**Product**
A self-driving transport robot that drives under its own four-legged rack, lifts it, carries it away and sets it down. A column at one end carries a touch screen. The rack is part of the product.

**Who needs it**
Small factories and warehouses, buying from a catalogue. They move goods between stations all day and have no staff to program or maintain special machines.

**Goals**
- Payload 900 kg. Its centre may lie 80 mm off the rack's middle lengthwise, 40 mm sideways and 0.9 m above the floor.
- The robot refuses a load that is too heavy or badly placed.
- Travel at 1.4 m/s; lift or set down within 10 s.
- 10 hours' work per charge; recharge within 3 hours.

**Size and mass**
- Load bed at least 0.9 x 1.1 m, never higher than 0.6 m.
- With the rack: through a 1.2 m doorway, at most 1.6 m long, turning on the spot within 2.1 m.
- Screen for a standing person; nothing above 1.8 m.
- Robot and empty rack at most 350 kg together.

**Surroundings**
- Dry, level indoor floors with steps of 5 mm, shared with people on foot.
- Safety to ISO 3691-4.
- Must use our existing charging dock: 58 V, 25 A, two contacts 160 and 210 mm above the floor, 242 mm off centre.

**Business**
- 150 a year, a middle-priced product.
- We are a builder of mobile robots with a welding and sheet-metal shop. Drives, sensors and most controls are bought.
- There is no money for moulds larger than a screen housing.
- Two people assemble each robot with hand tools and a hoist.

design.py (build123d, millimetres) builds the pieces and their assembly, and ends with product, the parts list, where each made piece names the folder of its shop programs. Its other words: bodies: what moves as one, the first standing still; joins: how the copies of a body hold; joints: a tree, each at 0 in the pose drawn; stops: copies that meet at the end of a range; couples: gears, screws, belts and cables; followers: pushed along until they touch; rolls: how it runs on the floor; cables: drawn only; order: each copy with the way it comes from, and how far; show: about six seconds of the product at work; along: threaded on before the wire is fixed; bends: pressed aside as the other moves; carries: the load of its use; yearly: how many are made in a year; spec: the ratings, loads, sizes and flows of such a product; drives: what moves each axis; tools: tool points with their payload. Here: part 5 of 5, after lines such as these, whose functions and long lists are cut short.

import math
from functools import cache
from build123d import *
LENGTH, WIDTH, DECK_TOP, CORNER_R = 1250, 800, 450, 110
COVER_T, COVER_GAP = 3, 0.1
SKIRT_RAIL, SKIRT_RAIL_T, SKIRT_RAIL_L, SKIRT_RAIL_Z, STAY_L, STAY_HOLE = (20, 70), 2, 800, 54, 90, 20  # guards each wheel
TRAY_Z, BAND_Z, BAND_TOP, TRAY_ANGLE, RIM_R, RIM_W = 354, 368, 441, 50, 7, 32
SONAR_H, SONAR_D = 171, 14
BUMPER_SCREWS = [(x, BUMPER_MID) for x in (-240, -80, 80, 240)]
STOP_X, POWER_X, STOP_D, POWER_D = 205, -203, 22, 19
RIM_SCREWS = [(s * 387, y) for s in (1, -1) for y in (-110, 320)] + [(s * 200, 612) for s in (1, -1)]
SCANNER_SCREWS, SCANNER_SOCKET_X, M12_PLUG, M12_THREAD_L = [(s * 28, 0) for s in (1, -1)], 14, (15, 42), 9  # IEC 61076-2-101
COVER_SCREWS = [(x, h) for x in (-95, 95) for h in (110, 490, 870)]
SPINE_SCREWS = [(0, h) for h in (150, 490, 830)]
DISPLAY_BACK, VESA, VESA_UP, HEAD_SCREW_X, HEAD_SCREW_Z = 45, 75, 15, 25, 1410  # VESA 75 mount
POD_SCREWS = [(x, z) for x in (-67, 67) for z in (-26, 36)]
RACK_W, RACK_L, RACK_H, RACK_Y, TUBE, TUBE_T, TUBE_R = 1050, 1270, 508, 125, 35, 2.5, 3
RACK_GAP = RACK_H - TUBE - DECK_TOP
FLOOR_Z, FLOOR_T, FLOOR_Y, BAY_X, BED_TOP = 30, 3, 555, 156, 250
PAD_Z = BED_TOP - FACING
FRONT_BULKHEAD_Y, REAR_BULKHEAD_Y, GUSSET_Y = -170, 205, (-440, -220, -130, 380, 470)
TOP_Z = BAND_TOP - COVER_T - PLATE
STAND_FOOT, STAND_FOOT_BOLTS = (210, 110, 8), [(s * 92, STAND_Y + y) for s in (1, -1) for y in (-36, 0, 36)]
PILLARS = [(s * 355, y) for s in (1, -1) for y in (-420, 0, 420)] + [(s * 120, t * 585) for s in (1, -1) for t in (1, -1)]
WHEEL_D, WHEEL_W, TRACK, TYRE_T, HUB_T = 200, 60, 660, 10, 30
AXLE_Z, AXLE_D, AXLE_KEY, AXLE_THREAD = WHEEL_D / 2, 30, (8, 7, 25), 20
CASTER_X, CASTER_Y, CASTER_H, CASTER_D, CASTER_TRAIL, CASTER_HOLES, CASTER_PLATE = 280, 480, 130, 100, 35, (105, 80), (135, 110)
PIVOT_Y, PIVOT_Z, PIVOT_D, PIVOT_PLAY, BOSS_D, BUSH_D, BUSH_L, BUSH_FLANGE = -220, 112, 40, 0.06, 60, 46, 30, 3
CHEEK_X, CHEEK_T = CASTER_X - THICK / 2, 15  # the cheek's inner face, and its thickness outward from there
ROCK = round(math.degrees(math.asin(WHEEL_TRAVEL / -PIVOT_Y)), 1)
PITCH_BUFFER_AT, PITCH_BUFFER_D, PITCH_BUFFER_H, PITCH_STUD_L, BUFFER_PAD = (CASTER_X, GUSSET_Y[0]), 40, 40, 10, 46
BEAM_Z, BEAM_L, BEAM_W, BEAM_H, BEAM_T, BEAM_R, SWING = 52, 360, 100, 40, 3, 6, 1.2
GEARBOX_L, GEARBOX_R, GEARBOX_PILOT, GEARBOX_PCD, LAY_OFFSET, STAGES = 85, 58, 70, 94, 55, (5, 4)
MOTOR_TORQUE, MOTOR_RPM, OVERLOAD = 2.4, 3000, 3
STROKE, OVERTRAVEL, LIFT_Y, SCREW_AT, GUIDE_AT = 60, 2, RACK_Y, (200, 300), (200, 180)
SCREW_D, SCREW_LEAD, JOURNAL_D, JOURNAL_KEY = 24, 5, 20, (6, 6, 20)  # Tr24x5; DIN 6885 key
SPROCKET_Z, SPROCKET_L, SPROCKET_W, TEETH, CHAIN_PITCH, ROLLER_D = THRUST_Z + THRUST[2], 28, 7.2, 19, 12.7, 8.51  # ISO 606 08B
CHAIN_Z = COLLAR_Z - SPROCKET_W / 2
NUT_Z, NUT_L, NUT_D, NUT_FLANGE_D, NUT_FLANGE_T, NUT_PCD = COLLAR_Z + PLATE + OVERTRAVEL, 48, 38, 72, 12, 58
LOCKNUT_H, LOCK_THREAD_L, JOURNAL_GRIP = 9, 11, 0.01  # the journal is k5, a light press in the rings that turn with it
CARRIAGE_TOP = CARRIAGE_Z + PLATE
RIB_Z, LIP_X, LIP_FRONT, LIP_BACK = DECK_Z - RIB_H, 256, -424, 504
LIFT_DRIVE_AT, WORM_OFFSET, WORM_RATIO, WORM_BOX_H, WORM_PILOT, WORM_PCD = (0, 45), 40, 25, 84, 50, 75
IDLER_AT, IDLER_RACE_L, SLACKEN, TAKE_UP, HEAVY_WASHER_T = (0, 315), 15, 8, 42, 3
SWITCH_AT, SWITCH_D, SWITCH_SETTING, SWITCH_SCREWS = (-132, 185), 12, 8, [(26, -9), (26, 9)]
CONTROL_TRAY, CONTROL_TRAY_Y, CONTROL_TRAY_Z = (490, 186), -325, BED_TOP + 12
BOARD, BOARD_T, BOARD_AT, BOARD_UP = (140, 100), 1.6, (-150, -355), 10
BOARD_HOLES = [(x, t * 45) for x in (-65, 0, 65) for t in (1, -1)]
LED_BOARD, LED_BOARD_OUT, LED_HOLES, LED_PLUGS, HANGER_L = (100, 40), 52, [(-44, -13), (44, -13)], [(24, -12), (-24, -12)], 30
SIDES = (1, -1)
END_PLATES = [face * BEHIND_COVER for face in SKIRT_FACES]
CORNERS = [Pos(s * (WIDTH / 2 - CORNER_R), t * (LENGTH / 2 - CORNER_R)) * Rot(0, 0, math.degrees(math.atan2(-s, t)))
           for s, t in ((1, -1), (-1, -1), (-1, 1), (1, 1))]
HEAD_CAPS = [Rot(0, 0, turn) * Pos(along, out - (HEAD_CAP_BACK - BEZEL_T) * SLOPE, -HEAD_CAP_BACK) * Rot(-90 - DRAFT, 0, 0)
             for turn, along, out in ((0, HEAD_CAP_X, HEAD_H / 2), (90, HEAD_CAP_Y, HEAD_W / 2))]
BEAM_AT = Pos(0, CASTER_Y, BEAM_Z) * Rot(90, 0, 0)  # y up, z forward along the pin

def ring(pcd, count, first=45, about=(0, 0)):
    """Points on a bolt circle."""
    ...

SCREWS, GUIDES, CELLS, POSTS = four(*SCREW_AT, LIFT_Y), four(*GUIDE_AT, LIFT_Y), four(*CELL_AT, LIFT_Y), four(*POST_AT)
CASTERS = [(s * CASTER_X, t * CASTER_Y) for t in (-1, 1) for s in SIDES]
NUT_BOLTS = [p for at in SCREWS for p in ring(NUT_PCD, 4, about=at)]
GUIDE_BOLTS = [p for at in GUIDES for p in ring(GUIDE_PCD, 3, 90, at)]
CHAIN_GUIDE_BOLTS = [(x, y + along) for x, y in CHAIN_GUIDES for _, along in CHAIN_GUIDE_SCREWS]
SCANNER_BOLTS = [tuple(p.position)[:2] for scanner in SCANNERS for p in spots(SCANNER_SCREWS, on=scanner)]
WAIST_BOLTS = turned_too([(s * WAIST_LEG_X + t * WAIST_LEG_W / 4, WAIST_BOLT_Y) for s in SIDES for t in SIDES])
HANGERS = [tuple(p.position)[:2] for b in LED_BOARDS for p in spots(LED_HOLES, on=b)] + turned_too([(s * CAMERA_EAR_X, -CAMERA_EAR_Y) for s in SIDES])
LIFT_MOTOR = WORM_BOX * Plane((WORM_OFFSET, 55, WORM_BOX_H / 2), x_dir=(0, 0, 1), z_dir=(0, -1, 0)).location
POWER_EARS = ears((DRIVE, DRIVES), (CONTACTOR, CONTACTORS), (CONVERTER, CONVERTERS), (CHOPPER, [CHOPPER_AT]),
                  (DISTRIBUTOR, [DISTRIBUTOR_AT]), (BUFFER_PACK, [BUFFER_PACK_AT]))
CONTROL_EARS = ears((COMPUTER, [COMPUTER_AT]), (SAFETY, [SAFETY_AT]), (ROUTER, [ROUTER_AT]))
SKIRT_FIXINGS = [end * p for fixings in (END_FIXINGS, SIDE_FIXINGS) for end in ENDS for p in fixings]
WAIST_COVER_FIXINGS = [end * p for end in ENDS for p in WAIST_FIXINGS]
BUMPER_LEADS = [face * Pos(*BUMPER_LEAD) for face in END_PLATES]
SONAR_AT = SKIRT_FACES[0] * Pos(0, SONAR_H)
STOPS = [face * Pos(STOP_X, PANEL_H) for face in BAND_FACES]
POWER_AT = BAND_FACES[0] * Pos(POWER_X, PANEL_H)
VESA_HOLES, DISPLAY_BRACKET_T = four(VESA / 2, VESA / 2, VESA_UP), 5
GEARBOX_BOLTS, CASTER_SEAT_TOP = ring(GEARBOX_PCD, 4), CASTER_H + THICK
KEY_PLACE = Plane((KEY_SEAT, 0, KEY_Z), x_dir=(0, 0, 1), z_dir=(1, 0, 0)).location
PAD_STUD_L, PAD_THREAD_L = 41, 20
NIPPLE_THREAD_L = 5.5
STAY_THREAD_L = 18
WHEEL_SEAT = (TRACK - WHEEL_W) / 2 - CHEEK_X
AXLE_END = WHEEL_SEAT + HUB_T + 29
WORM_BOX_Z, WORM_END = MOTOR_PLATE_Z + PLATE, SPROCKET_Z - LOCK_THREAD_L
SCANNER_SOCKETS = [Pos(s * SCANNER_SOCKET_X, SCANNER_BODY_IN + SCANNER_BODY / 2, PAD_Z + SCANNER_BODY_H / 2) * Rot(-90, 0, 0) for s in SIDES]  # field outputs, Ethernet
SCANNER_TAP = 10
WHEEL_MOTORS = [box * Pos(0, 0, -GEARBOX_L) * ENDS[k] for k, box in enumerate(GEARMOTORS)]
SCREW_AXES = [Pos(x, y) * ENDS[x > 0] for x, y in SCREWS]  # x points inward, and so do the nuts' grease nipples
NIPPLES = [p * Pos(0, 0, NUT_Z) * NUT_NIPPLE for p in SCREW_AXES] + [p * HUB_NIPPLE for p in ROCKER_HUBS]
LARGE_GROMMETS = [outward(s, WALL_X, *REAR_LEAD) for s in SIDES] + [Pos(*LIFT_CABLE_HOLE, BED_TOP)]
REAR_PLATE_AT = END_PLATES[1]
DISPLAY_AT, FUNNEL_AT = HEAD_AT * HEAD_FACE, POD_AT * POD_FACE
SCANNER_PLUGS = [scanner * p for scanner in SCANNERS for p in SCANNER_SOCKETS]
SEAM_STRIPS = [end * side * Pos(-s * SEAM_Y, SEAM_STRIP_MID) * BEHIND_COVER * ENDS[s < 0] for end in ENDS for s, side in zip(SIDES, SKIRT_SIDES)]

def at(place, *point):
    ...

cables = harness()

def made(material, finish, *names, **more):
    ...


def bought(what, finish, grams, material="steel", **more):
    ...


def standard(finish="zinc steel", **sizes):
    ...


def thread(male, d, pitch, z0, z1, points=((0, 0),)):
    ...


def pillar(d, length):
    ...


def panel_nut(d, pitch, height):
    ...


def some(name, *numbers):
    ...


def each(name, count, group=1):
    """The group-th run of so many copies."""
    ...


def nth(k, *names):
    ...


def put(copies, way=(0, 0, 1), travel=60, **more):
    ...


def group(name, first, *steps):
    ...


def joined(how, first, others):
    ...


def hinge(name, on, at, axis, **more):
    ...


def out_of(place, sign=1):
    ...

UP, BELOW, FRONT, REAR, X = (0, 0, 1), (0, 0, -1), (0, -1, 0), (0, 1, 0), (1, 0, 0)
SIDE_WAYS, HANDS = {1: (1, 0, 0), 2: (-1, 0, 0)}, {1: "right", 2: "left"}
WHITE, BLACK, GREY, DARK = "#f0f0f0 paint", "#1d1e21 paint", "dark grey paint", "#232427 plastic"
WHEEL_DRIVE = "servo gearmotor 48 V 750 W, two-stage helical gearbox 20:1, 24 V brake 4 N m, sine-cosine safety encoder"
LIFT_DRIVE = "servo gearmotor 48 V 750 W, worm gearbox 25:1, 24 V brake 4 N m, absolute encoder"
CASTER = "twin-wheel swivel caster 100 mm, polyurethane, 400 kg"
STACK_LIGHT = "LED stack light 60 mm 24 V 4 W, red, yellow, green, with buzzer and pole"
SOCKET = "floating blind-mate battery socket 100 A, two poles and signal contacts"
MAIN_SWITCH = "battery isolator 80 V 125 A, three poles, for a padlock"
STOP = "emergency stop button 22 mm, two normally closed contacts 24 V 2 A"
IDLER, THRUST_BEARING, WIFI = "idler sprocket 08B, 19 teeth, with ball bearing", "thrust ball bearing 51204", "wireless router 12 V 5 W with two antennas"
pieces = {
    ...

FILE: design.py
    **made("copper", "nickel", "Charge pad", threads=thread(True, 8, 1.25, -PAD_STUD_L, PAD_THREAD_L - PAD_STUD_L)),
    **made("FR4", "green", "Interface board", "LED board"),
    # screws that go into metal are set with medium threadlocker, which no join names
    **standard(ISO4762_M3x6=["Board screw", "Pod screw"], ISO4762_M3x8=["LED board screw", "Camera screw"],
               ISO4762_M4x8=["Amplifier screw", "Power tray screw", "Power unit screw", "Control unit screw", "Fuse holder screw", "Resistor screw"],
               ISO4762_M4x10=["Control tray screw", "Socket screw"], ISO4762_M4x20=["Fan screw"], ISO4762_M4x25=["Chain guide screw"],
               ISO4762_M5x8=["Switch bracket screw", "Waist plate screw"], ISO4762_M5x12=["Guide bush screw", "Scanner screw"], ISO4762_M5x60=["Head screw"], ISO4762_M6x12=["Keeper screw"], ISO4762_M6x25=["Jack block screw"],
               ISO4762_M6x16=["Housing screw", "Guide foot screw", "Stand screw", "Lift nut screw"], ISO4762_M6x20=["Tensioner screw", "Post screw"],
               ISO4762_M6x70=["Motor plate screw"], ISO4762_M8x20=["Collar screw", "Load cell screw"], ISO4762_M8x30=["Gearbox screw"],
               ISO4762_M8x80=["Deck screw"], ISO4762_M10x16=["Caster screw"], ISO7380_M10x16=["Skirt rail screw"], ISO4762_M10x50=["Idler screw"],
               ISO7380_M4x8=["Column cover screw", "Hatch screw", "Bumper screw", "Cable rail screw"], ISO7380_M4x10=["Isolator screw", "Band tray screw", "Display screw"],
               ISO7380_M4x12=["Strip screw"], ISO7380_M4x16=["Charge block screw", "Lamp screw"], ISO7380_M5x12=["Spine screw"],
               ISO10642_M6x16=["Lift gearbox screw"], ISO10642_M6x20=["Top plate screw"], ISO10642_M10x25=["Column screw"], ISO4026_M8x10=["Shaft set screw"], ISO4017_M8x80=["Jack screw"],
               ISO4032_M8=["Charge pad nut", "Jack nut"], ISO4035_M12x1=["Switch nut"], ISO7089_M20=["Wheel washer"], CLINCH_M4=["Clinch nut"]),
    **standard("blackened steel", ISO7380_M4x8=["Skirt screw", "Waist cover screw", "Rim screw"]),
    **standard("steel", BEARING_6004=["Radial bearing outer", "Radial bearing inner"], BEARING_6204=["Tail bearing outer", "Tail bearing inner"]),
    **standard("brass", INSERT_M3x4=["Pod insert"], ISO7089_M8=["Charge pad washer"]),
    "Pod camera screw": {"bought": "TAPPING 2.2x6.5"},
    "Wheel nut": {"bought": "ISO10511 M20x1.5"},
    "Tray spacer": pillar(4, CONTROL_TRAY_Z - BED_TOP),
    "Board spacer": pillar(3, BOARD_UP),
    "Band pillar": pillar(4, TOP_Z - TRAY_Z - COVER_T),
    "Hanger": pillar(3, HANGER_L),
    "Skirt stay": bought(f"hexagon spacer M10x{STAY_L}, male-female", "zinc steel", 175,
                         threads=thread(True, 10, 1.5, 0, -STAY_THREAD_L) + thread(False, 10, 1.5, STAY_L, STAY_L - STAY_THREAD_L)),
    "Pitch buffer": bought("rubber buffer 40 x 40 with an M8 stud, 45 Shore A", "black rubber", 80, "rubber", threads=thread(True, 8, 1.25, 0, PITCH_STUD_L)),
    "Wheel key": bought("parallel key DIN 6885 A 8x7x25", "steel", 10),
    "Sprocket key": bought("parallel key DIN 6885 A 6x6x20", "steel", 5),
    "Locknut": bought("locknut KMK 4, M20x1, with locking insert", "blackened steel", 30, threads=thread(False, JOURNAL_D, 1, 0, LOCKNUT_H)),
    "Beam bush": bought("oil-filled flanged bush ISO 2795 20x24x20", "bronze", 22, "sintered bronze"),
    "Grease nipple": bought("grease nipple DIN 71412 A M6", "zinc steel", 3, threads=thread(True, 6, 1, 0, -NIPPLE_THREAD_L)),
    "Tensioner washer": bought("heavy washer DIN 7349 M6", "zinc steel", 5),
    "Rivet nut": bought("flush rivet nut M5", "zinc steel", 2, threads=thread(False, 5, 0.8, -3, -11)),
    "Thrust bearing seat": bought(THRUST_BEARING, "steel", 48),
    "Thrust bearing washer": bought(THRUST_BEARING, "steel", 32),
    "Sprocket": bought("sprocket 08B, 19 teeth, bore 20 with keyway", "blackened steel", 620),
    "Idler": bought(IDLER, "zinc steel", 250),
    "Idler race": bought(IDLER, "steel", 50),
    "Chain": bought("roller chain ISO 606 08B-1, 216 links, riveted endless", "blackened steel", 1900),
    "Wheel gearbox": bought(WHEEL_DRIVE, "aluminium", 2300, "aluminium", threads=thread(False, 8, 1.25, 0, -18, GEARBOX_BOLTS)),
    "Wheel axle": bought(WHEEL_DRIVE, "steel", 1700, threads=thread(True, AXLE_THREAD, 1.5, WHEEL_SEAT + HUB_T, AXLE_END)),
    "Wheel layshaft": bought(WHEEL_DRIVE, "steel", 800),
    "Wheel motor": bought(WHEEL_DRIVE, BLACK, 1900),
    "Wheel rotor": bought(WHEEL_DRIVE, "steel", 900),
    "Wheel brake": bought(WHEEL_DRIVE, GREY, 780),
    "Wheel encoder": bought(WHEEL_DRIVE, "#b02a22 plastic", 120, "plastic"),
    "Lift gearbox": bought(LIFT_DRIVE, "#3f62a0 paint", 1800, "aluminium", threads=thread(False, 6, 1, 0, 14, ring(WORM_PCD, 4))),
    "Lift gearbox shaft": bought(LIFT_DRIVE, "steel", 850, threads=thread(True, JOURNAL_D, 1, WORM_END, SPROCKET_Z + 1)),
    "Lift motor": bought(LIFT_DRIVE, BLACK, 1900),
    "Lift rotor": bought(LIFT_DRIVE, "steel", 1050),
    "Lift brake": bought(LIFT_DRIVE, GREY, 780),
    "Lift encoder": bought(LIFT_DRIVE, "#b02a22 plastic", 120, "plastic"),
    "Caster plate": bought(CASTER, "zinc steel", 950),
    "Caster fork": bought(CASTER, "zinc steel", 1050),
    "Caster wheel": bought(CASTER, "#3a3a3c plastic", 1000, "polyurethane"),
    "Load cell": bought("load cell 500 kg, M8 both ends", "stainless steel", 450,
                        threads=thread(False, 8, 1.25, 0, 16) + thread(False, 8, 1.25, RIB_Z - CARRIAGE_TOP, RIB_Z - CARRIAGE_TOP - 18)),
    "Load cell amplifier": bought("four-channel load cell amplifier, CAN, 24 V 1 W", "aluminium", 150, "aluminium"),
    "Limit switch": bought("inductive safety sensor M12, 4 mm range, two safe outputs, 24 V", "nickel", 30, threads=thread(True, SWITCH_D, 1, -22, 20)),
    "Battery": bought("LiFePO4 battery pack 51.2 V 50 Ah with BMS protection and thermistor", "#2c4f7c paint", 25000),
    "Battery socket": bought(SOCKET, DARK, 90, "plastic"),
    "Float bush": bought(SOCKET, "stainless steel", 5),
    "Battery contact": bought(SOCKET, "copper", 11, "copper"),
    "Buffer battery": bought("uninterruptible supply 24 V 10 A: LiFePO4 25.6 V 3 Ah with BMS protection and thermistor, charger, decoupling diode, remote on and off",
                             "#2c4f7c plastic", 1200, "plastic"),
    "Servo drive": bought("servo drive 48 V 20 A, 60 A peak, CANopen, 24 V logic supply, safe stop and torque off, brake and encoder outputs", BLACK, 650, "aluminium"),
    "Contactor": bought("DC contactor 100 A, coil 24 V 2 W", DARK, 300, "plastic"),
    "Main fuse": bought("fuse holder with slow 80 A 80 V fuse", DARK, 130, "plastic"),
    "Brake chopper": bought("brake chopper for 48 V drives, switching at 60 V, 60 A", BLACK, 160, "aluminium"),
    "Brake resistor": bought("aluminium-housed brake resistor 1.2 ohm 200 W, 6 kJ a pulse, with thermal switch", "aluminium", 520, "aluminium"),
    "Isolator": bought(MAIN_SWITCH, "#e2b714 plastic", 220, "plastic"),
    "Isolator handle": bought(MAIN_SWITCH, "#cf3338 plastic", 20, "plastic"),
    "Brake release switch": bought("key switch 22 mm, three contacts 24 V 2 A", DARK, 60, "plastic", threads=thread(True, STOP_D, 1.5, 0, -18)),
    "Release switch nut": panel_nut(STOP_D, 1.5, 5),
    "Fuse panel": bought("fuse panel 80 V with busbars and precharge resistor", DARK, 300, "plastic"),
    "Converter 24 V": bought("DC-DC converter 48 V to 24 V 10 A, with enable input", "aluminium", 330, "aluminium"),
    "Converter 12 V": bought("DC-DC converter 24 V to 12 V 8 A", "aluminium", 330, "aluminium"),
    "Fan": bought("fan 60 mm 24 V 2 W", DARK, 45, "plastic"),
    "Computer": bought("fanless industrial computer with inertial sensor, 12 V 35 W", "aluminium", 1000, "aluminium"),
    "Safety controller": bought("two-channel safety controller with speed monitor, 24 V 4 W", "#e2b714 plastic", 350, "plastic"),
    "Router": bought(WIFI, GREY, 130, "aluminium"),
    "Antenna": bought(WIFI, DARK, 10, "plastic"),
    "Scanner": bought("safety laser scanner 270 deg, 80 x 80 x 95, with switched fields and Ethernet, 24 V 6 W", DARK, 650, "plastic",
                      threads=thread(False, 5, 0.8, PAD_Z, PAD_Z + SCANNER_TAP, SCANNER_SCREWS)
                      + [{"male": False, "d": 12, "pitch": 1, "from": list(p.position), "to": list(at(p, 0, 0, -M12_THREAD_L - 1))} for p in SCANNER_SOCKETS]),
    "Scanner plug": bought("coded M12 plug, moulded on its lead", DARK, 15, "plastic", threads=thread(True, 12, 1, 0, -M12_THREAD_L)),
    "Depth camera": bought("stereo depth camera, USB 5 V 2 W", DARK, 75, "aluminium"),
    "Pod camera": bought("depth camera module, USB 5 V 2 W", "#111214 plastic", 40, "plastic"),
    "Sonar": bought("ultrasonic sensor M14, 24 V", DARK, 20, "plastic", threads=thread(True, SONAR_D, 1, 0, -20)),
    "Sonar nut": panel_nut(SONAR_D, 1, 4),
    "Bumper": bought("safety switch edge 20 x 8 with 8k2 end resistor", "#4b4d50 rubber", 100, "rubber"),
    "Deck switch edge": bought("self-adhesive ribbon safety switch 16 x 4 with 8k2 end resistor, made up as a frame", "black rubber", 260, "rubber"),
    "Stop switch": bought(STOP, DARK, 35, "plastic", threads=thread(True, STOP_D, 1.5, 0, -18)),
    "Stop button": bought(STOP, "#cf3338 plastic", 15, "plastic"),
    "Stop switch nut": panel_nut(STOP_D, 1.5, 5),
    "Power button": bought("push button 19 mm, 24 V 2 A", "stainless steel", 25, threads=thread(True, POWER_D, 1, 0, -14)),
    "Power button nut": panel_nut(POWER_D, 1, 4),
    "Blanking plug": bought("rubber blanking plug 12 mm", "#b9bcc0 rubber", 2, "rubber"),
    "Head cap": bought("rubber cap for a 9 mm hole", "#f0f0f0 rubber", 1, "rubber"),
    "Bumper grommet": bought("rubber grommet 5 x 9", "black rubber", 1, "rubber"),
    "Lamp grommet": bought("rubber grommet 8 x 12", "black rubber", 2, "rubber"),
    "Small grommet": bought("rubber grommet 22 x 26", "black rubber", 2, "rubber"),
    "Large grommet": bought("rubber grommet 36 x 40", "black rubber", 3, "rubber"),
    "Charge lug": bought("angled cable lug 6 mm2, M8", "nickel", 6, "copper"),
    "Lamp stem": bought(STACK_LIGHT, BLACK, 130, "aluminium"),
    "Lamp base": bought(STACK_LIGHT, "#f0f0f0 plastic", 140, "plastic"),
    "Green lamp": bought(STACK_LIGHT, "#3cc42c plastic", 60, "plastic"),
    "Yellow lamp": bought(STACK_LIGHT, "#d9b716 plastic", 60, "plastic"),
    "Red lamp": bought(STACK_LIGHT, "#c93034 plastic", 60, "plastic"),
    "Lamp cap": bought(STACK_LIGHT, "#f0f0f0 plastic", 15, "plastic"),
    "Light bar": bought("blue LED light bar 24 V 4 W, self-adhesive", "#6db6ff plastic", 130, "acrylic"),
    "Speaker": bought("speaker 4 ohm 3 W with adhesive gasket", DARK, 35, "plastic"),
    "Display": bought("10.1 inch touch display with black cover glass, 12 V 10 W", "#303030 paint", 1400, "glass",
                      threads=thread(False, 4, 0.7, -DISPLAY_BACK, 8 - DISPLAY_BACK, VESA_HOLES)),
}

RACK_COPIES = (each("Rack end bar", 2) + each("Rack side rail", 2) + each("Rack cross bar", 2) + each("Rack inner bar", 6)
               + each("Rack leg", 4) + each("Rack brace", 4) + each("Rack foot", 4))
GEARMOTOR_PARTS = ("Wheel gearbox", "Wheel axle", "Wheel layshaft", "Wheel motor", "Wheel rotor", "Wheel brake", "Wheel encoder")
CASTER_PARTS = ("Caster plate", "Caster fork", "Caster wheel")
LAMP_PARTS = nth(1, "Lamp stem", "Lamp base", "Green lamp", "Yellow lamp", "Red lamp", "Lamp cap")
CASTER_NAMES = {1: "front right", 2: "front left", 3: "rear right", 4: "rear left"}
bodies = {
    "frame": ["Floor-1"],
    "lift": (each("Lift nut", 4) + each("Lift nut screw", NUT_BOLTS) + each("Guide bush", 4) + each("Guide bush screw", GUIDE_BOLTS)
             + each("Load cell", 4) + each("Load cell screw", 4) + each("Amplifier screw", 2) + each("Deck block", 4) + each("Long rib", 2)
             + each("Cross rib", 4) + each("Deck screw", 4) + each("Grease nipple", 4)
             + nth(1, "Carriage", "Load cell amplifier", "Deck plate", "Deck mat", "Deck switch edge")),
    "beam": (nth(1, "Caster beam", "Beam hub") + each("Beam arm", 4) + each("Beam bush", 2) + each("Rear caster seat", 2)
             + each("Caster plate", 2, 2) + each("Caster screw", 8, 2)),
    "lift sprocket": ["Lift gearbox shaft-1", *nth(5, "Sprocket", "Sprocket key", "Locknut")],
    "lift rotor": ["Lift rotor-1"],
    "idler": ["Idler-1"],
    "rack": RACK_COPIES,
}
joints = [
    # a hand in the gap under the deck meets the soft flap, and then the switch edge, which stops the lift and sends it up
    {"name": "lift", "type": "slide", "on": "frame", "moves": "lift", "at": [0, LIFT_Y, DECK_TOP], "axis": UP, "range": [0, STROKE]},
    # the rack is fixed to nothing: it stands on the floor, or lies on the deck by its weight
    {"name": "rack", "type": "slide", "on": "frame", "moves": "rack", "at": [0, RACK_Y, RACK_H], "axis": UP, "range": [0, STROKE - RACK_GAP], "loose": True},
    hinge("lift sprocket", "frame", (*LIFT_DRIVE_AT, CHAIN_Z), UP),
    hinge("lift rotor", "frame", LIFT_MOTOR.position, REAR),
    hinge("idler", "frame", (*IDLER_AT, CHAIN_Z), UP),
    # the floor, under both rear casters, sets the beam; it meets a side wall only where they differ by 12 mm in height
    hinge("beam", "frame", BEAM_AT.position, REAR, range=[-SWING, SWING], holds_by="load"),
]
couples, stops = [], [{"joint": "beam", "at": -s * SWING, "between": ["Caster beam-1", f"Side wall-{k}"]} for k, s in enumerate(SIDES, 1)]
for k, at in enumerate(SCREWS, 1):
    bodies[f"screw {k}"] = nth(k, "Lift screw", "Sprocket", "Sprocket key", "Locknut", "Radial bearing inner", "Bearing spacer", "Tail bearing inner",
                               "Thrust bearing washer", "Stop collar", "Collar screw")
    joints.append(hinge(f"screw {k}", "frame", (*at, CHAIN_Z), UP))
    couples.append({"follows": f"screw {k}", "drive": "lift", "ratio": -360 / SCREW_LEAD, "between": nth(k, "Lift screw", "Lift nut")})
couples += [
    {"follows": "lift sprocket", "drive": "screw 1", "between": some("Sprocket", 5, 1), "belt": "Chain-1", "crossed": True},
    {"follows": "idler", "drive": "screw 2", "between": ["Idler-1", "Sprocket-2"], "belt": "Chain-1", "crossed": True},
    {"follows": "lift rotor", "drive": "lift sprocket", "ratio": WORM_RATIO, "between": nth(1, "Lift rotor", "Lift gearbox shaft"), "unit": True},
]
for k, hand in HANDS.items():
    s, rocker = SIDES[k - 1], f"{hand} rocker"
    bodies[rocker] = (nth(k, "Rocker cheek", "Rocker hub", "Front caster seat", "Buffer pad", "Wheel gearbox", "Wheel motor", "Wheel brake", "Wheel encoder", "Caster plate")
                      + each("Rocker bush", 2, k) + each("Gearbox screw", 4, k) + each("Caster screw", 4, k) + some("Grease nipple", 4 + k))
    bodies[f"{hand} wheel"] = nth(k, "Wheel axle", "Wheel key", "Wheel hub", "Tyre", "Wheel washer", "Wheel nut")
    bodies[f"{hand} layshaft"], bodies[f"{hand} rotor"] = nth(k, "Wheel layshaft"), nth(k, "Wheel rotor")
    # the floor, under wheel and caster, sets a rocker; it meets its buffer only on a step of more than the wheel's travel
    joints += [hinge(rocker, "frame", (s * CASTER_X, PIVOT_Y, PIVOT_Z), X, range=[-ROCK, ROCK], holds_by="load"),
               hinge(f"{hand} wheel", rocker, (s * TRACK / 2, 0, AXLE_Z), X),
               hinge(f"{hand} layshaft", rocker, (s * (CHEEK_X - GEARBOX_L / 2), -LAY_OFFSET, AXLE_Z), X),
               hinge(f"{hand} rotor", rocker, WHEEL_MOTORS[k - 1].position, X)]
    stops += [{"joint": rocker, "at": end, "between": nth(k, "Rocker cheek", "Rocker buffer")} for end in (-ROCK, ROCK)]
    couples += [{"follows": f"{hand} layshaft", "drive": f"{hand} wheel", "ratio": -STAGES[1], "between": nth(k, "Wheel layshaft", "Wheel axle"), "unit": True},
                {"follows": f"{hand} rotor", "drive": f"{hand} layshaft", "ratio": -STAGES[0], "between": nth(k, "Wheel rotor", "Wheel layshaft"), "unit": True}]
for (k, name), (x, y) in zip(CASTER_NAMES.items(), CASTERS):
    bodies[f"{name} swivel"], bodies[f"{name} caster"] = nth(k, "Caster fork"), nth(k, "Caster wheel")
    joints += [hinge(f"{name} swivel", f"{HANDS[k]} rocker" if k in HANDS else "beam", (x, y, CASTER_H - 12), UP),
               hinge(f"{name} caster", f"{name} swivel", (x, y + CASTER_TRAIL, CASTER_D / 2), X)]

# MAG fillet welds, in stitches on the sills, the deck's ribs, the rack's doubled rails and the floor's end (clear of the pin's keeper), and from below on the rails and the sill's tongue;
# lenses, bezel, funnel, skirt rails and seam strips are bonded with polyurethane, light bars, speaker, hatch pads and the deck's switch edge with adhesive tape
joins = [
    *[j for k in HANDS for j in joined("weld", f"Side wall-{k}", nth(1, "Floor", "Front bulkhead", "Rear bulkhead", "Front plate", "Rear plate", "Bed", "Stop bar")
                                       + nth(k, "Pivot boss") + each("Beam bearer", 2)
                                       + each("Rail", 2, k) + each("Sill", 2) + each("Gusset", GUSSET_Y, k))],
    ["Front plate-1", "Sill-1", "weld"], ["Rear plate-1", "Sill-2", "weld"], ["Floor-1", "Beam bearer-1", "weld"], ["Sill-2", "Beam bearer-2", "weld"],
    *joined("weld", "Bed-1", each("Skirt bracket", 4) + each("Gusset", 2 * GUSSET_Y)), *joined("weld", "Stop bar-1", each("Stop bar cap", 2)),
    *joined("weld", "Caster beam-1", ["Beam hub-1"] + each("Beam arm", 4)), *joined("press", "Beam hub-1", each("Beam bush", 2)),
    *[j for k in HANDS for j in joined("weld", f"Rear caster seat-{k}", each("Beam arm", 2, k))],
    *joined("weld", "Column stand-1", nth(1, "Stand foot", "Stand cap")), *joined("weld", "Spine-1", ["Spine foot-1"] + each("Spine sleeve", 2)),
    ["Front plate-1", "Bumper grommet-1", "press"], ["Rear plate-1", "Bumper grommet-2", "press"], ["Top plate-1", "Lamp grommet-1", "press"],
    *[[*nth(k, "Side wall", "Small grommet"), "press"] for k in HANDS], *joined("press", "Top plate-1", each("Small grommet", 2, 2)),
    *[[wall, f"Large grommet-{k}", "press"] for k, wall in enumerate(each("Side wall", 2) + ["Bed-1"], 1)],
    *joined("glue", "Front skirt-1", each("Seam strip", 2)), *joined("glue", "Rear skirt-1", each("Seam strip", 2, 2)),
    ["Right skirt-1", "Skirt rail-1", "glue"], ["Left skirt-1", "Skirt rail-2", "glue"],
    *joined("crimp", "Spine-1", each("Rivet nut", SPINE_SCREWS)), *joined("glue", "Hatch-1", each("Hatch pad", 2)),
    *[j for k in HANDS for j in joined("weld", f"Rocker cheek-{k}", nth(k, "Rocker hub", "Front caster seat", "Buffer pad"))],
    *[j for k in HANDS for j in joined("press", f"Rocker hub-{k}", each("Rocker bush", 2, k))],
    *joined("press", "Stop bar-1", each("Rocker buffer", 2)),
    *[[*nth(k, "Wheel hub", "Tyre"), "overmould"] for k in HANDS],
    *[[*nth(k, "Bumper rail", "Bumper"), "snap"] for k in HANDS],
    *[[*nth(k, *pair), "press"] for k in range(1, 5)
      for pair in (("Guide foot", "Guide post"), ("Screw housing", "Radial bearing outer"), ("Screw housing", "Tail bearing outer"),
                   ("Lift screw", "Radial bearing inner"), ("Lift screw", "Tail bearing inner"))],
    *joined("weld", "Deck plate-1", each("Deck block", 4) + each("Long rib", 2) + each("Cross rib", 4)),
    *[j for k in HANDS for j in joined("weld", f"Long rib-{k}", each("Cross rib", 4))],
    *[[f"Deck block-{k}", f"Cross rib-{n}", "weld"] for k, n in enumerate((2, 3, 3, 2), 1)],
    *joined("glue", "Deck plate-1", nth(1, "Deck mat", "Deck switch edge")), ["Pod-1", "Funnel-1", "glue"], ["Head-1", "Bezel-1", "glue"],
    ["Strip-1", "Blanking plug-1", "press"], *joined("press", "Head-1", each("Head cap", HEAD_CAPS)),
    *[[a, b, "press"] for a, b in zip(LAMP_PARTS, LAMP_PARTS[1:])],  # the stack light comes as a unit, its modules twist-locked
    *joined("glue", "Band-1", each("Corner lens", 4)),
    *joined("glue", "Column casing-1", each("Light bar", 2) + ["Speaker-1"]),
    *joined("press", "Column casing-1", each("Clinch nut", COVER_SCREWS)),
    *joined("press", "Pod-1", each("Pod insert", POD_SCREWS)),
    *[j for k in HANDS for j in joined("weld", f"Rack side rail-{k}", each("Rack end bar", 2) + each("Rack cross bar", 2) + each("Rack leg", 2, k))],
    *[j for k in HANDS for brace in each("Rack brace", 2, k) for j in joined("weld", brace, each("Rack leg", 2, k))],
    *[[f"Rack side rail-{k}", f"Rack brace-{2 * k}", "weld"] for k in HANDS],
    *[[bar, f"Rack inner bar-{n + 3 * k}", "weld"] for k in (0, 1) for bar, n in
      (("Rack end bar-1", 1), ("Rack cross bar-1", 1), ("Rack cross bar-1", 2), ("Rack cross bar-2", 2), ("Rack cross bar-2", 3), ("Rack end bar-2", 3))],
    *[[*nth(k, "Rack leg", "Rack foot"), "weld"] for k in range(1, 5)],
]


def both_sides(name, count=1, travel=60):
    return [put(each(name, count, k), way, travel) for k, way in SIDE_WAYS.items()]


def each_way(name, places, travel=20, sign=1):
    """Each copy comes in along the z of its own place."""
    return [put(f"{name}-{k}", out_of(p, sign), travel) for k, p in enumerate(places, 1)]


def caster_steps(k):
    return [put(nth(k, *CASTER_PARTS), BELOW), put(each("Caster screw", 4, k), BELOW, 20)]


def rocker_steps(k):
    out, inward = SIDE_WAYS[k], SIDE_WAYS[3 - k]
    return [group(f"wheel {k}", f"Wheel hub-{k}", {"put": [f"Tyre-{k}"], "in_place": "poured"}),
            group(f"rocker {k}", f"Rocker cheek-{k}", put(f"Rocker hub-{k}", inward), put(f"Front caster seat-{k}", BELOW), put(f"Buffer pad-{k}"),
                  put(f"Rocker bush-{2 * k - 1}", inward), put(f"Rocker bush-{2 * k}", out), put(f"Grease nipple-{4 + k}", FRONT, 10),
                  put(nth(k, *GEARMOTOR_PARTS), inward, 90),
                  put(each("Gearbox screw", 4, k), out, 35), put(f"Wheel key-{k}", REAR, 10), put(f"@wheel {k}", out),
                  put(f"Wheel washer-{k}", out, 30), put(f"Wheel nut-{k}", out, 30), *caster_steps(k)),
            put(f"@rocker {k}", out, 320), put(f"Pivot washer-{k}", out, 20), put(each("Skirt stay", 2, k), out, 30)]


def screw_steps(k):
    return [group(f"housing {k}", f"Screw housing-{k}", put(nth(k, "Radial bearing outer", "Radial bearing inner"), BELOW, 60),
                  put(f"Bearing spacer-{k}", BELOW, 50), put(nth(k, "Tail bearing outer", "Tail bearing inner"), BELOW, 20)),
            put(f"@housing {k}", UP, 80), put(each("Housing screw", 4, k), UP, 20), put(nth(k, "Thrust bearing seat", "Thrust bearing washer"), UP, 20),
            group(f"screw {k}", f"Lift screw-{k}", put(f"Sprocket key-{k}", out_of(SCREW_AXES[k - 1] * KEY_PLACE), 10), put(f"Sprocket-{k}", BELOW, 125)),
            put(f"@screw {k}", UP, 100), put(f"Locknut-{k}", BELOW, 15),
            group(f"guide {k}", f"Guide foot-{k}", put(f"Guide post-{k}", UP, 40)), put(f"@guide {k}"), put(each("Guide foot screw", 3, k), UP, 20)]


OUT, IN = (out_of(REAR_PLATE_AT, s) for s in SIDES)
order = [
    # the frame, welded in its jig, with a mandrel through each pair of pivot holes
    {"put": ["Floor-1"]}, *both_sides("Side wall"), put(nth(1, "Front bulkhead", "Rear bulkhead"), UP, 220),
    put(each("Beam bearer", 2), BELOW), put(each("Rail", 4), UP, 200), put("Sill-1", FRONT, 80), put("Sill-2", REAR, 80), *both_sides("Pivot boss"), put("Stop bar-1", X, 520),
    *both_sides("Stop bar cap"), *both_sides("Gusset", GUSSET_Y), put("Front plate-1", FRONT), put("Rear plate-1", REAR), put("Bed-1"), put(each("Skirt bracket", 4), BELOW),
    # welding is over: the bed's seats are milled, and the frame is coated
    *both_sides("Small grommet", 1, 12), *each_way("Large grommet", LARGE_GROMMETS, 12), put(each("Pitch buffer", 2), BELOW, 15),
    put("Brake resistor-1", UP, 230), put(each("Resistor screw", 2), UP, 12),
    *[{"put": copies, "path": [[0, -300, 0], [0, 0, 320]]} for copies in (["Main fuse-1"], each("Fuse holder screw", 2))],
    group("stand", "Stand foot-1", put("Column stand-1"), put("Stand cap-1")), put("@stand"), put(each("Stand screw", STAND_FOOT_BOLTS), UP, 20),
    put(each("Post", 4) + each("Waist plate", 2) + ["Cable rail-1"]), put(each("Post screw", 4), BELOW, 25),
    put(each("Waist plate screw", WAIST_BOLTS) + each("Cable rail screw", 2), UP, 15),
    # waist covers and scanners, which stay on the frame for good
    *[step for k, way in ((1, FRONT), (2, REAR)) for step in (put(f"Waist cover-{k}", way, 100), put(f"Scanner-{k}", way, 100))],
    *each_way("Waist cover screw", WAIST_COVER_FIXINGS, 12), put(each("Scanner screw", SCANNER_BOLTS), BELOW, 240),
    *[{"put": [f"Scanner plug-{k}"], "path": [[round(v, 3) for v in out_of(p, 12)], [0, 0, 200]]} for k, p in enumerate(SCANNER_PLUGS, 1)],
    # the lift
    *[step for k in range(1, 5) for step in screw_steps(k)],
    group("tensioner", "Tensioner-1", put("Idler spacer-1"), put(nth(1, "Idler", "Idler race")), put("Idler screw-1")), put("@tensioner"),
    put(["Jack block-1"] + each("Chain guide", 2)), put(each("Jack block screw", 2) + each("Chain guide screw", CHAIN_GUIDE_BOLTS), UP, 45),
    group("lift drive", "Motor plate-1", put(nth(1, "Lift gearbox", "Lift gearbox shaft", "Lift motor", "Lift rotor", "Lift brake", "Lift encoder")),
          put(each("Lift gearbox screw", 4), BELOW, 20), put("Sprocket key-5", X, 10), put("Sprocket-5", BELOW), put("Locknut-5", BELOW, 15)),
    # the endless chain is laid on before the motor plate bridges it; the drive's sprocket is lowered ahead of the chain and pushed back into it
    put(each("Motor spacer", 4)), {"put": ["Chain-1"], "in_place": "threaded"},
    {"put": ["@lift drive"], "path": [[0, -25, 0], [0, 0, 60]]}, put(each("Motor plate screw", 4), UP, 80),
    # the jack screw draws the chain taut, and then the tensioner is clamped
    group("jack", "Jack screw-1", put("Jack nut-1", FRONT, 40)), put("@jack", REAR, 30), put(each("Tensioner washer", 2), UP, 10), put(each("Tensioner screw", 2), UP, 25),
    put("Switch bracket-1"), put(each("Switch bracket screw", 2), UP, 20), put(each("Limit switch", 2), X, 40),
    put(each("Switch nut", 2, 1), SIDE_WAYS[2], 30), put(each("Switch nut", 2, 2), X, 30),
    *[put(f"Lift nut-{k}", UP, 115, lead=SCREW_LEAD, at=[*axis, NUT_Z]) for k, axis in enumerate(SCREWS, 1)],
    group("carriage", "Carriage-1", put(each("Load cell", 4) + ["Load cell amplifier-1"]), put(each("Load cell screw", 4), BELOW, 25), put(each("Amplifier screw", 2), UP, 12)),
    # bushes and nuts find their places on posts and screws, and are then screwed to the carriage
    put("@carriage", UP, 150), put(each("Guide bush", 4), UP, 110), put(each("Guide bush screw", GUIDE_BOLTS), UP, 20), put(each("Lift nut screw", NUT_BOLTS), UP, 20),
    *each_way("Grease nipple", NIPPLES[:4], 10), put(each("Stop collar", 4), UP, 20), put(each("Collar screw", 4), UP, 25),
    # what the rear plate carries
    group("charge", "Charge block-1", put(each("Charge pad", 2), OUT, 45), put(each("Charge bush", 2), IN, 35), put(each("Charge pad washer", 2), IN, 25),
          put(each("Charge pad nut", 2), IN, 25)),
    put("@charge", OUT, 40), put(each("Charge block screw", 2), OUT, 20), put(each("Charge lug", 2), IN, 15), put(each("Charge pad nut", 2, 2), IN, 15),
    put(nth(1, "Isolator", "Isolator handle"), OUT, 50), put(each("Isolator screw", 4), OUT, 12), put("Brake release switch-1", OUT, 50), put("Release switch nut-1", IN, 45),
    # the running gear
    *both_sides("Fan"), *both_sides("Fan screw", 4, 25),
    put(["Battery socket-1"] + each("Battery contact", 2) + each("Float bush", 2), FRONT, 30), put(each("Socket screw", 2), FRONT, 12),
    put("Pivot shaft-1", X, 520), put(each("Shaft set screw", 2), BELOW, 15), *both_sides("Rocker buffer"),

    *rocker_steps(1), *rocker_steps(2),
    group("beam", "Caster beam-1", put("Beam hub-1", FRONT, 120), put(some("Beam arm", 1, 3), FRONT), put(some("Beam arm", 2, 4), REAR), *both_sides("Rear caster seat"),
          put("Beam bush-1", FRONT, 25), put("Beam bush-2", REAR, 25), *caster_steps(3), *caster_steps(4)),
    put("@beam", BELOW, 180), {"put": ["Beam pin-1"], "path": [[0, -180, 0], [0, 0, -80]]},
    {"put": ["Pin keeper-1"], "path": [[10, 0, 0], [0, -60, 0], [0, 0, -80]]}, {"put": each("Keeper screw", 2), "path": [[0, -60, 0], [0, 0, -80]]},
    # the electrics
    group("power", "Power tray-1", put(each("Servo drive", 3) + each("Contactor", 2) + nth(1, "Converter 24 V", "Converter 12 V", "Brake chopper", "Fuse panel", "Buffer battery")),
          put(each("Power unit screw", POWER_EARS), UP, 12)),
    put("@power", FRONT, 470), put(each("Power tray screw", 2), UP, 12), put(each("Tray spacer", 4), UP, 12),
    group("control", "Control tray-1", put(nth(1, "Computer", "Safety controller", "Router") + each("Antenna", 2)), put(each("Control unit screw", CONTROL_EARS), UP, 12),
          put(each("Board spacer", BOARD_HOLES), UP, 12), put("Interface board-1", UP, 20), put(each("Board screw", BOARD_HOLES), UP, 12)),
    put("@control", UP, 180), put(each("Control tray screw", 4), UP, 12),
    # the bumpers and the skirt; for service each of its four panels comes off by itself, and the front one opens the fuse panel
    *each_way("Bumper grommet", BUMPER_LEADS, 10, -1),
    *each_way("Bumper rail", END_PLATES), *[put(each("Bumper screw", BUMPER_SCREWS, k), out_of(face), 40) for k, face in enumerate(END_PLATES, 1)],
    *each_way("Bumper", END_PLATES),
    group("front", "Front skirt-1", put("Sonar-1", out_of(SONAR_AT), 40), put("Sonar nut-1", out_of(SONAR_AT, -1), 40), *each_way("Seam strip", SEAM_STRIPS, 10, -1)[:2]),
    group("rear", "Rear skirt-1", *each_way("Seam strip", SEAM_STRIPS, 10, -1)[2:]), put("@front", FRONT, 200), put("@rear", REAR, 200),
    *[step for k, hand in HANDS.items() for step in (group(hand, f"{hand.title()} skirt-1", put(f"Skirt rail-{k}", SIDE_WAYS[3 - k], 20)), put(f"@{hand}", SIDE_WAYS[k], 90))],
    *both_sides("Skirt rail screw", 2, 20), *each_way("Skirt screw", SKIRT_FIXINGS, 12),
    put("Battery-1", REAR, 460), group("hatch", "Hatch-1", put(each("Hatch pad", 2), IN, 20)), put("@hatch", OUT, 30), put(each("Hatch screw", 4), OUT, 12),
    # the band
    group("band", "Band-1", *[put(f"Corner lens-{k}", tuple(-Plane(c).y_dir), 30) for k, c in enumerate(CORNERS, 1)],
          put("Top plate-1", BELOW, 80), put(each("Rim screw", RIM_SCREWS), UP, 12), put(["Lamp grommet-1"] + each("Small grommet", 2, 2), BELOW, 15),
          *[put(nth(k, "Stop switch", "Stop button"), out_of(p), 50) for k, p in enumerate(STOPS, 1)], *each_way("Stop switch nut", STOPS, 50, -1),
          put("Power button-1", out_of(POWER_AT), 35), put("Power button nut-1", out_of(POWER_AT, -1), 35),
          put(each("Hanger", HANGERS) + each("Band pillar", PILLARS), BELOW, 12), put(each("LED board", 4), BELOW, 40), put(each("LED board screw", 8), BELOW, 12),
          put("Depth camera-1", REAR, 40), put("Depth camera-2", FRONT, 40), put(each("Camera screw", 4), BELOW, 12),
          put("Band tray-1", BELOW, 30), put(each("Band tray screw", PILLARS), BELOW, 12)),
    put("@band", UP, 120), put(each("Top plate screw", 4), UP, 25),
    # the column
    group("spine", "Spine foot-1", put("Spine-1"), put(each("Spine sleeve", 2) + each("Rivet nut", SPINE_SCREWS), REAR, 55)), put("@spine"), put(each("Column screw", 4), UP, 30),
    put("Strip-1", UP, 1000), put(each("Strip screw", 4) + ["Blanking plug-1"], UP, 15),
    group("funnel", "Funnel-1", put("Pod camera-1", out_of(FUNNEL_AT, -1), 20), put(each("Pod camera screw", 2), out_of(FUNNEL_AT, -1), 10)),
    group("pod", "Pod-1", put(each("Pod insert", POD_SCREWS), REAR, 10), put("@funnel", out_of(FUNNEL_AT), 40)),
    group("casing", "Column casing-1", put(each("Clinch nut", COVER_SCREWS), FRONT, 10), put("Light bar-1", SIDE_WAYS[2], 20), put("Light bar-2", X, 20),
          put("Speaker-1", REAR, 70), put("@pod", FRONT, 20), put(each("Pod screw", POD_SCREWS), REAR, 10),
          put("Column cover-1", REAR, 20), put(each("Column cover screw", COVER_SCREWS), REAR, 12)),
    put("@casing", UP, 1000), put(each("Spine screw", SPINE_SCREWS), REAR, 15),
    group("head", "Head-1", put("Bezel-1", out_of(DISPLAY_AT), 20), *each_way("Head cap", [DISPLAY_AT * p for p in HEAD_CAPS], 10)), put("@head", UP, 80),
    group("display", "Display-1", put("Display bracket-1", out_of(DISPLAY_AT, -1), 20), put(each("Display screw", 4), out_of(DISPLAY_AT, -1), 12)),
    put("@display", out_of(DISPLAY_AT), 90), put(each("Head bush", 2), REAR, 10), put(each("Head screw", 2), REAR, 65),
    put(LAMP_PARTS, UP, 20), put(each("Lamp screw", 3), UP, 20),
    # the deck and the rack
    group("deck", "Deck plate-1", put(each("Deck block", 4), BELOW), put(each("Long rib", 2), BELOW), put(each("Cross rib", 4), BELOW, 80), put("Deck mat-1"),
          put("Deck switch edge-1", BELOW, 80)),
    put("@deck", UP, 90), put(each("Deck screw", 4), UP, 90),
    group("rack", "Rack side rail-1", put(each("Rack end bar", 2) + each("Rack cross bar", 2), SIDE_WAYS[2]), put("Rack side rail-2", SIDE_WAYS[2]),
          put(each("Rack inner bar", 6)), put(each("Rack leg", 4), BELOW), *both_sides("Rack brace", 2), put(each("Rack foot", 4), BELOW)),
    put("@rack", REAR, 1250),
]

WHEEL_RATIO = STAGES[0] * STAGES[1]
WHEEL_TORQUE = round(MOTOR_TORQUE * WHEEL_RATIO * 0.9)  # N m, the gearbox at 90%
LIFT_FORCE = round(MOTOR_TORQUE * WORM_RATIO * 0.65 * 0.35 * 2 * math.pi / (SCREW_LEAD / 1000), -3)  # N; worm and chain 65%, screws 35%
PAYLOAD = 900

product = {
    "name": "Under-ride lifting mobile robot with screen column and rack",
    "yearly": 150,
    "pieces": pieces,
    "bodies": bodies,
    "joins": joins,
    "joints": joints,
    "stops": stops,
    "couples": couples,
    "bends": [nth(k, "Pitch buffer", "Buffer pad") for k in HANDS],
    "followers": [{"joint": "rack", "between": ["Rack inner bar-2", "Deck mat-1"], "toward": -1}],
    "rolls": {"along": FRONT, "wheels": [[f"{hand} wheel", f"Tyre-{k}"] for k, hand in HANDS.items()]
              + [[f"{name} caster", f"Caster wheel-{k}"] for k, name in CASTER_NAMES.items()]},
    "drives": [*[{"joint": f"{hand} wheel", "by": nth(k, "Wheel motor", "Wheel rotor"), "rated": WHEEL_TORQUE, "peak": OVERLOAD * WHEEL_TORQUE,
                  "speed": 6 * MOTOR_RPM / WHEEL_RATIO, "brake": True} for k, hand in HANDS.items()],
               {"joint": "lift", "by": nth(1, "Lift motor", "Lift rotor"), "rated": LIFT_FORCE, "peak": 1.5 * LIFT_FORCE,
                "speed": MOTOR_RPM / WORM_RATIO * SCREW_LEAD / 60, "brake": True}],
    "tools": [{"on": "Deck mat-1", "at": [0, LIFT_Y, DECK_TOP], "payload_kg": PAYLOAD}],
    "carries": [{"on": ["Deck mat-1"], "newtons": round(PAYLOAD * 9.81)}],
    "cables": cables,
    "order": order,
    "show": [{"move": {"lift": STROKE}, "seconds": 2}, {"light": True, "seconds": 0.3}, {"move": {"roll": 900}, "seconds": 2.2},
             {"move": {"lift": 0}, "seconds": 1.5}],
    "spec": {"grams": 324000, "volts": 51.2, "watts": 200, "run_hours": 10, "size": [None, None, 1610]},
}
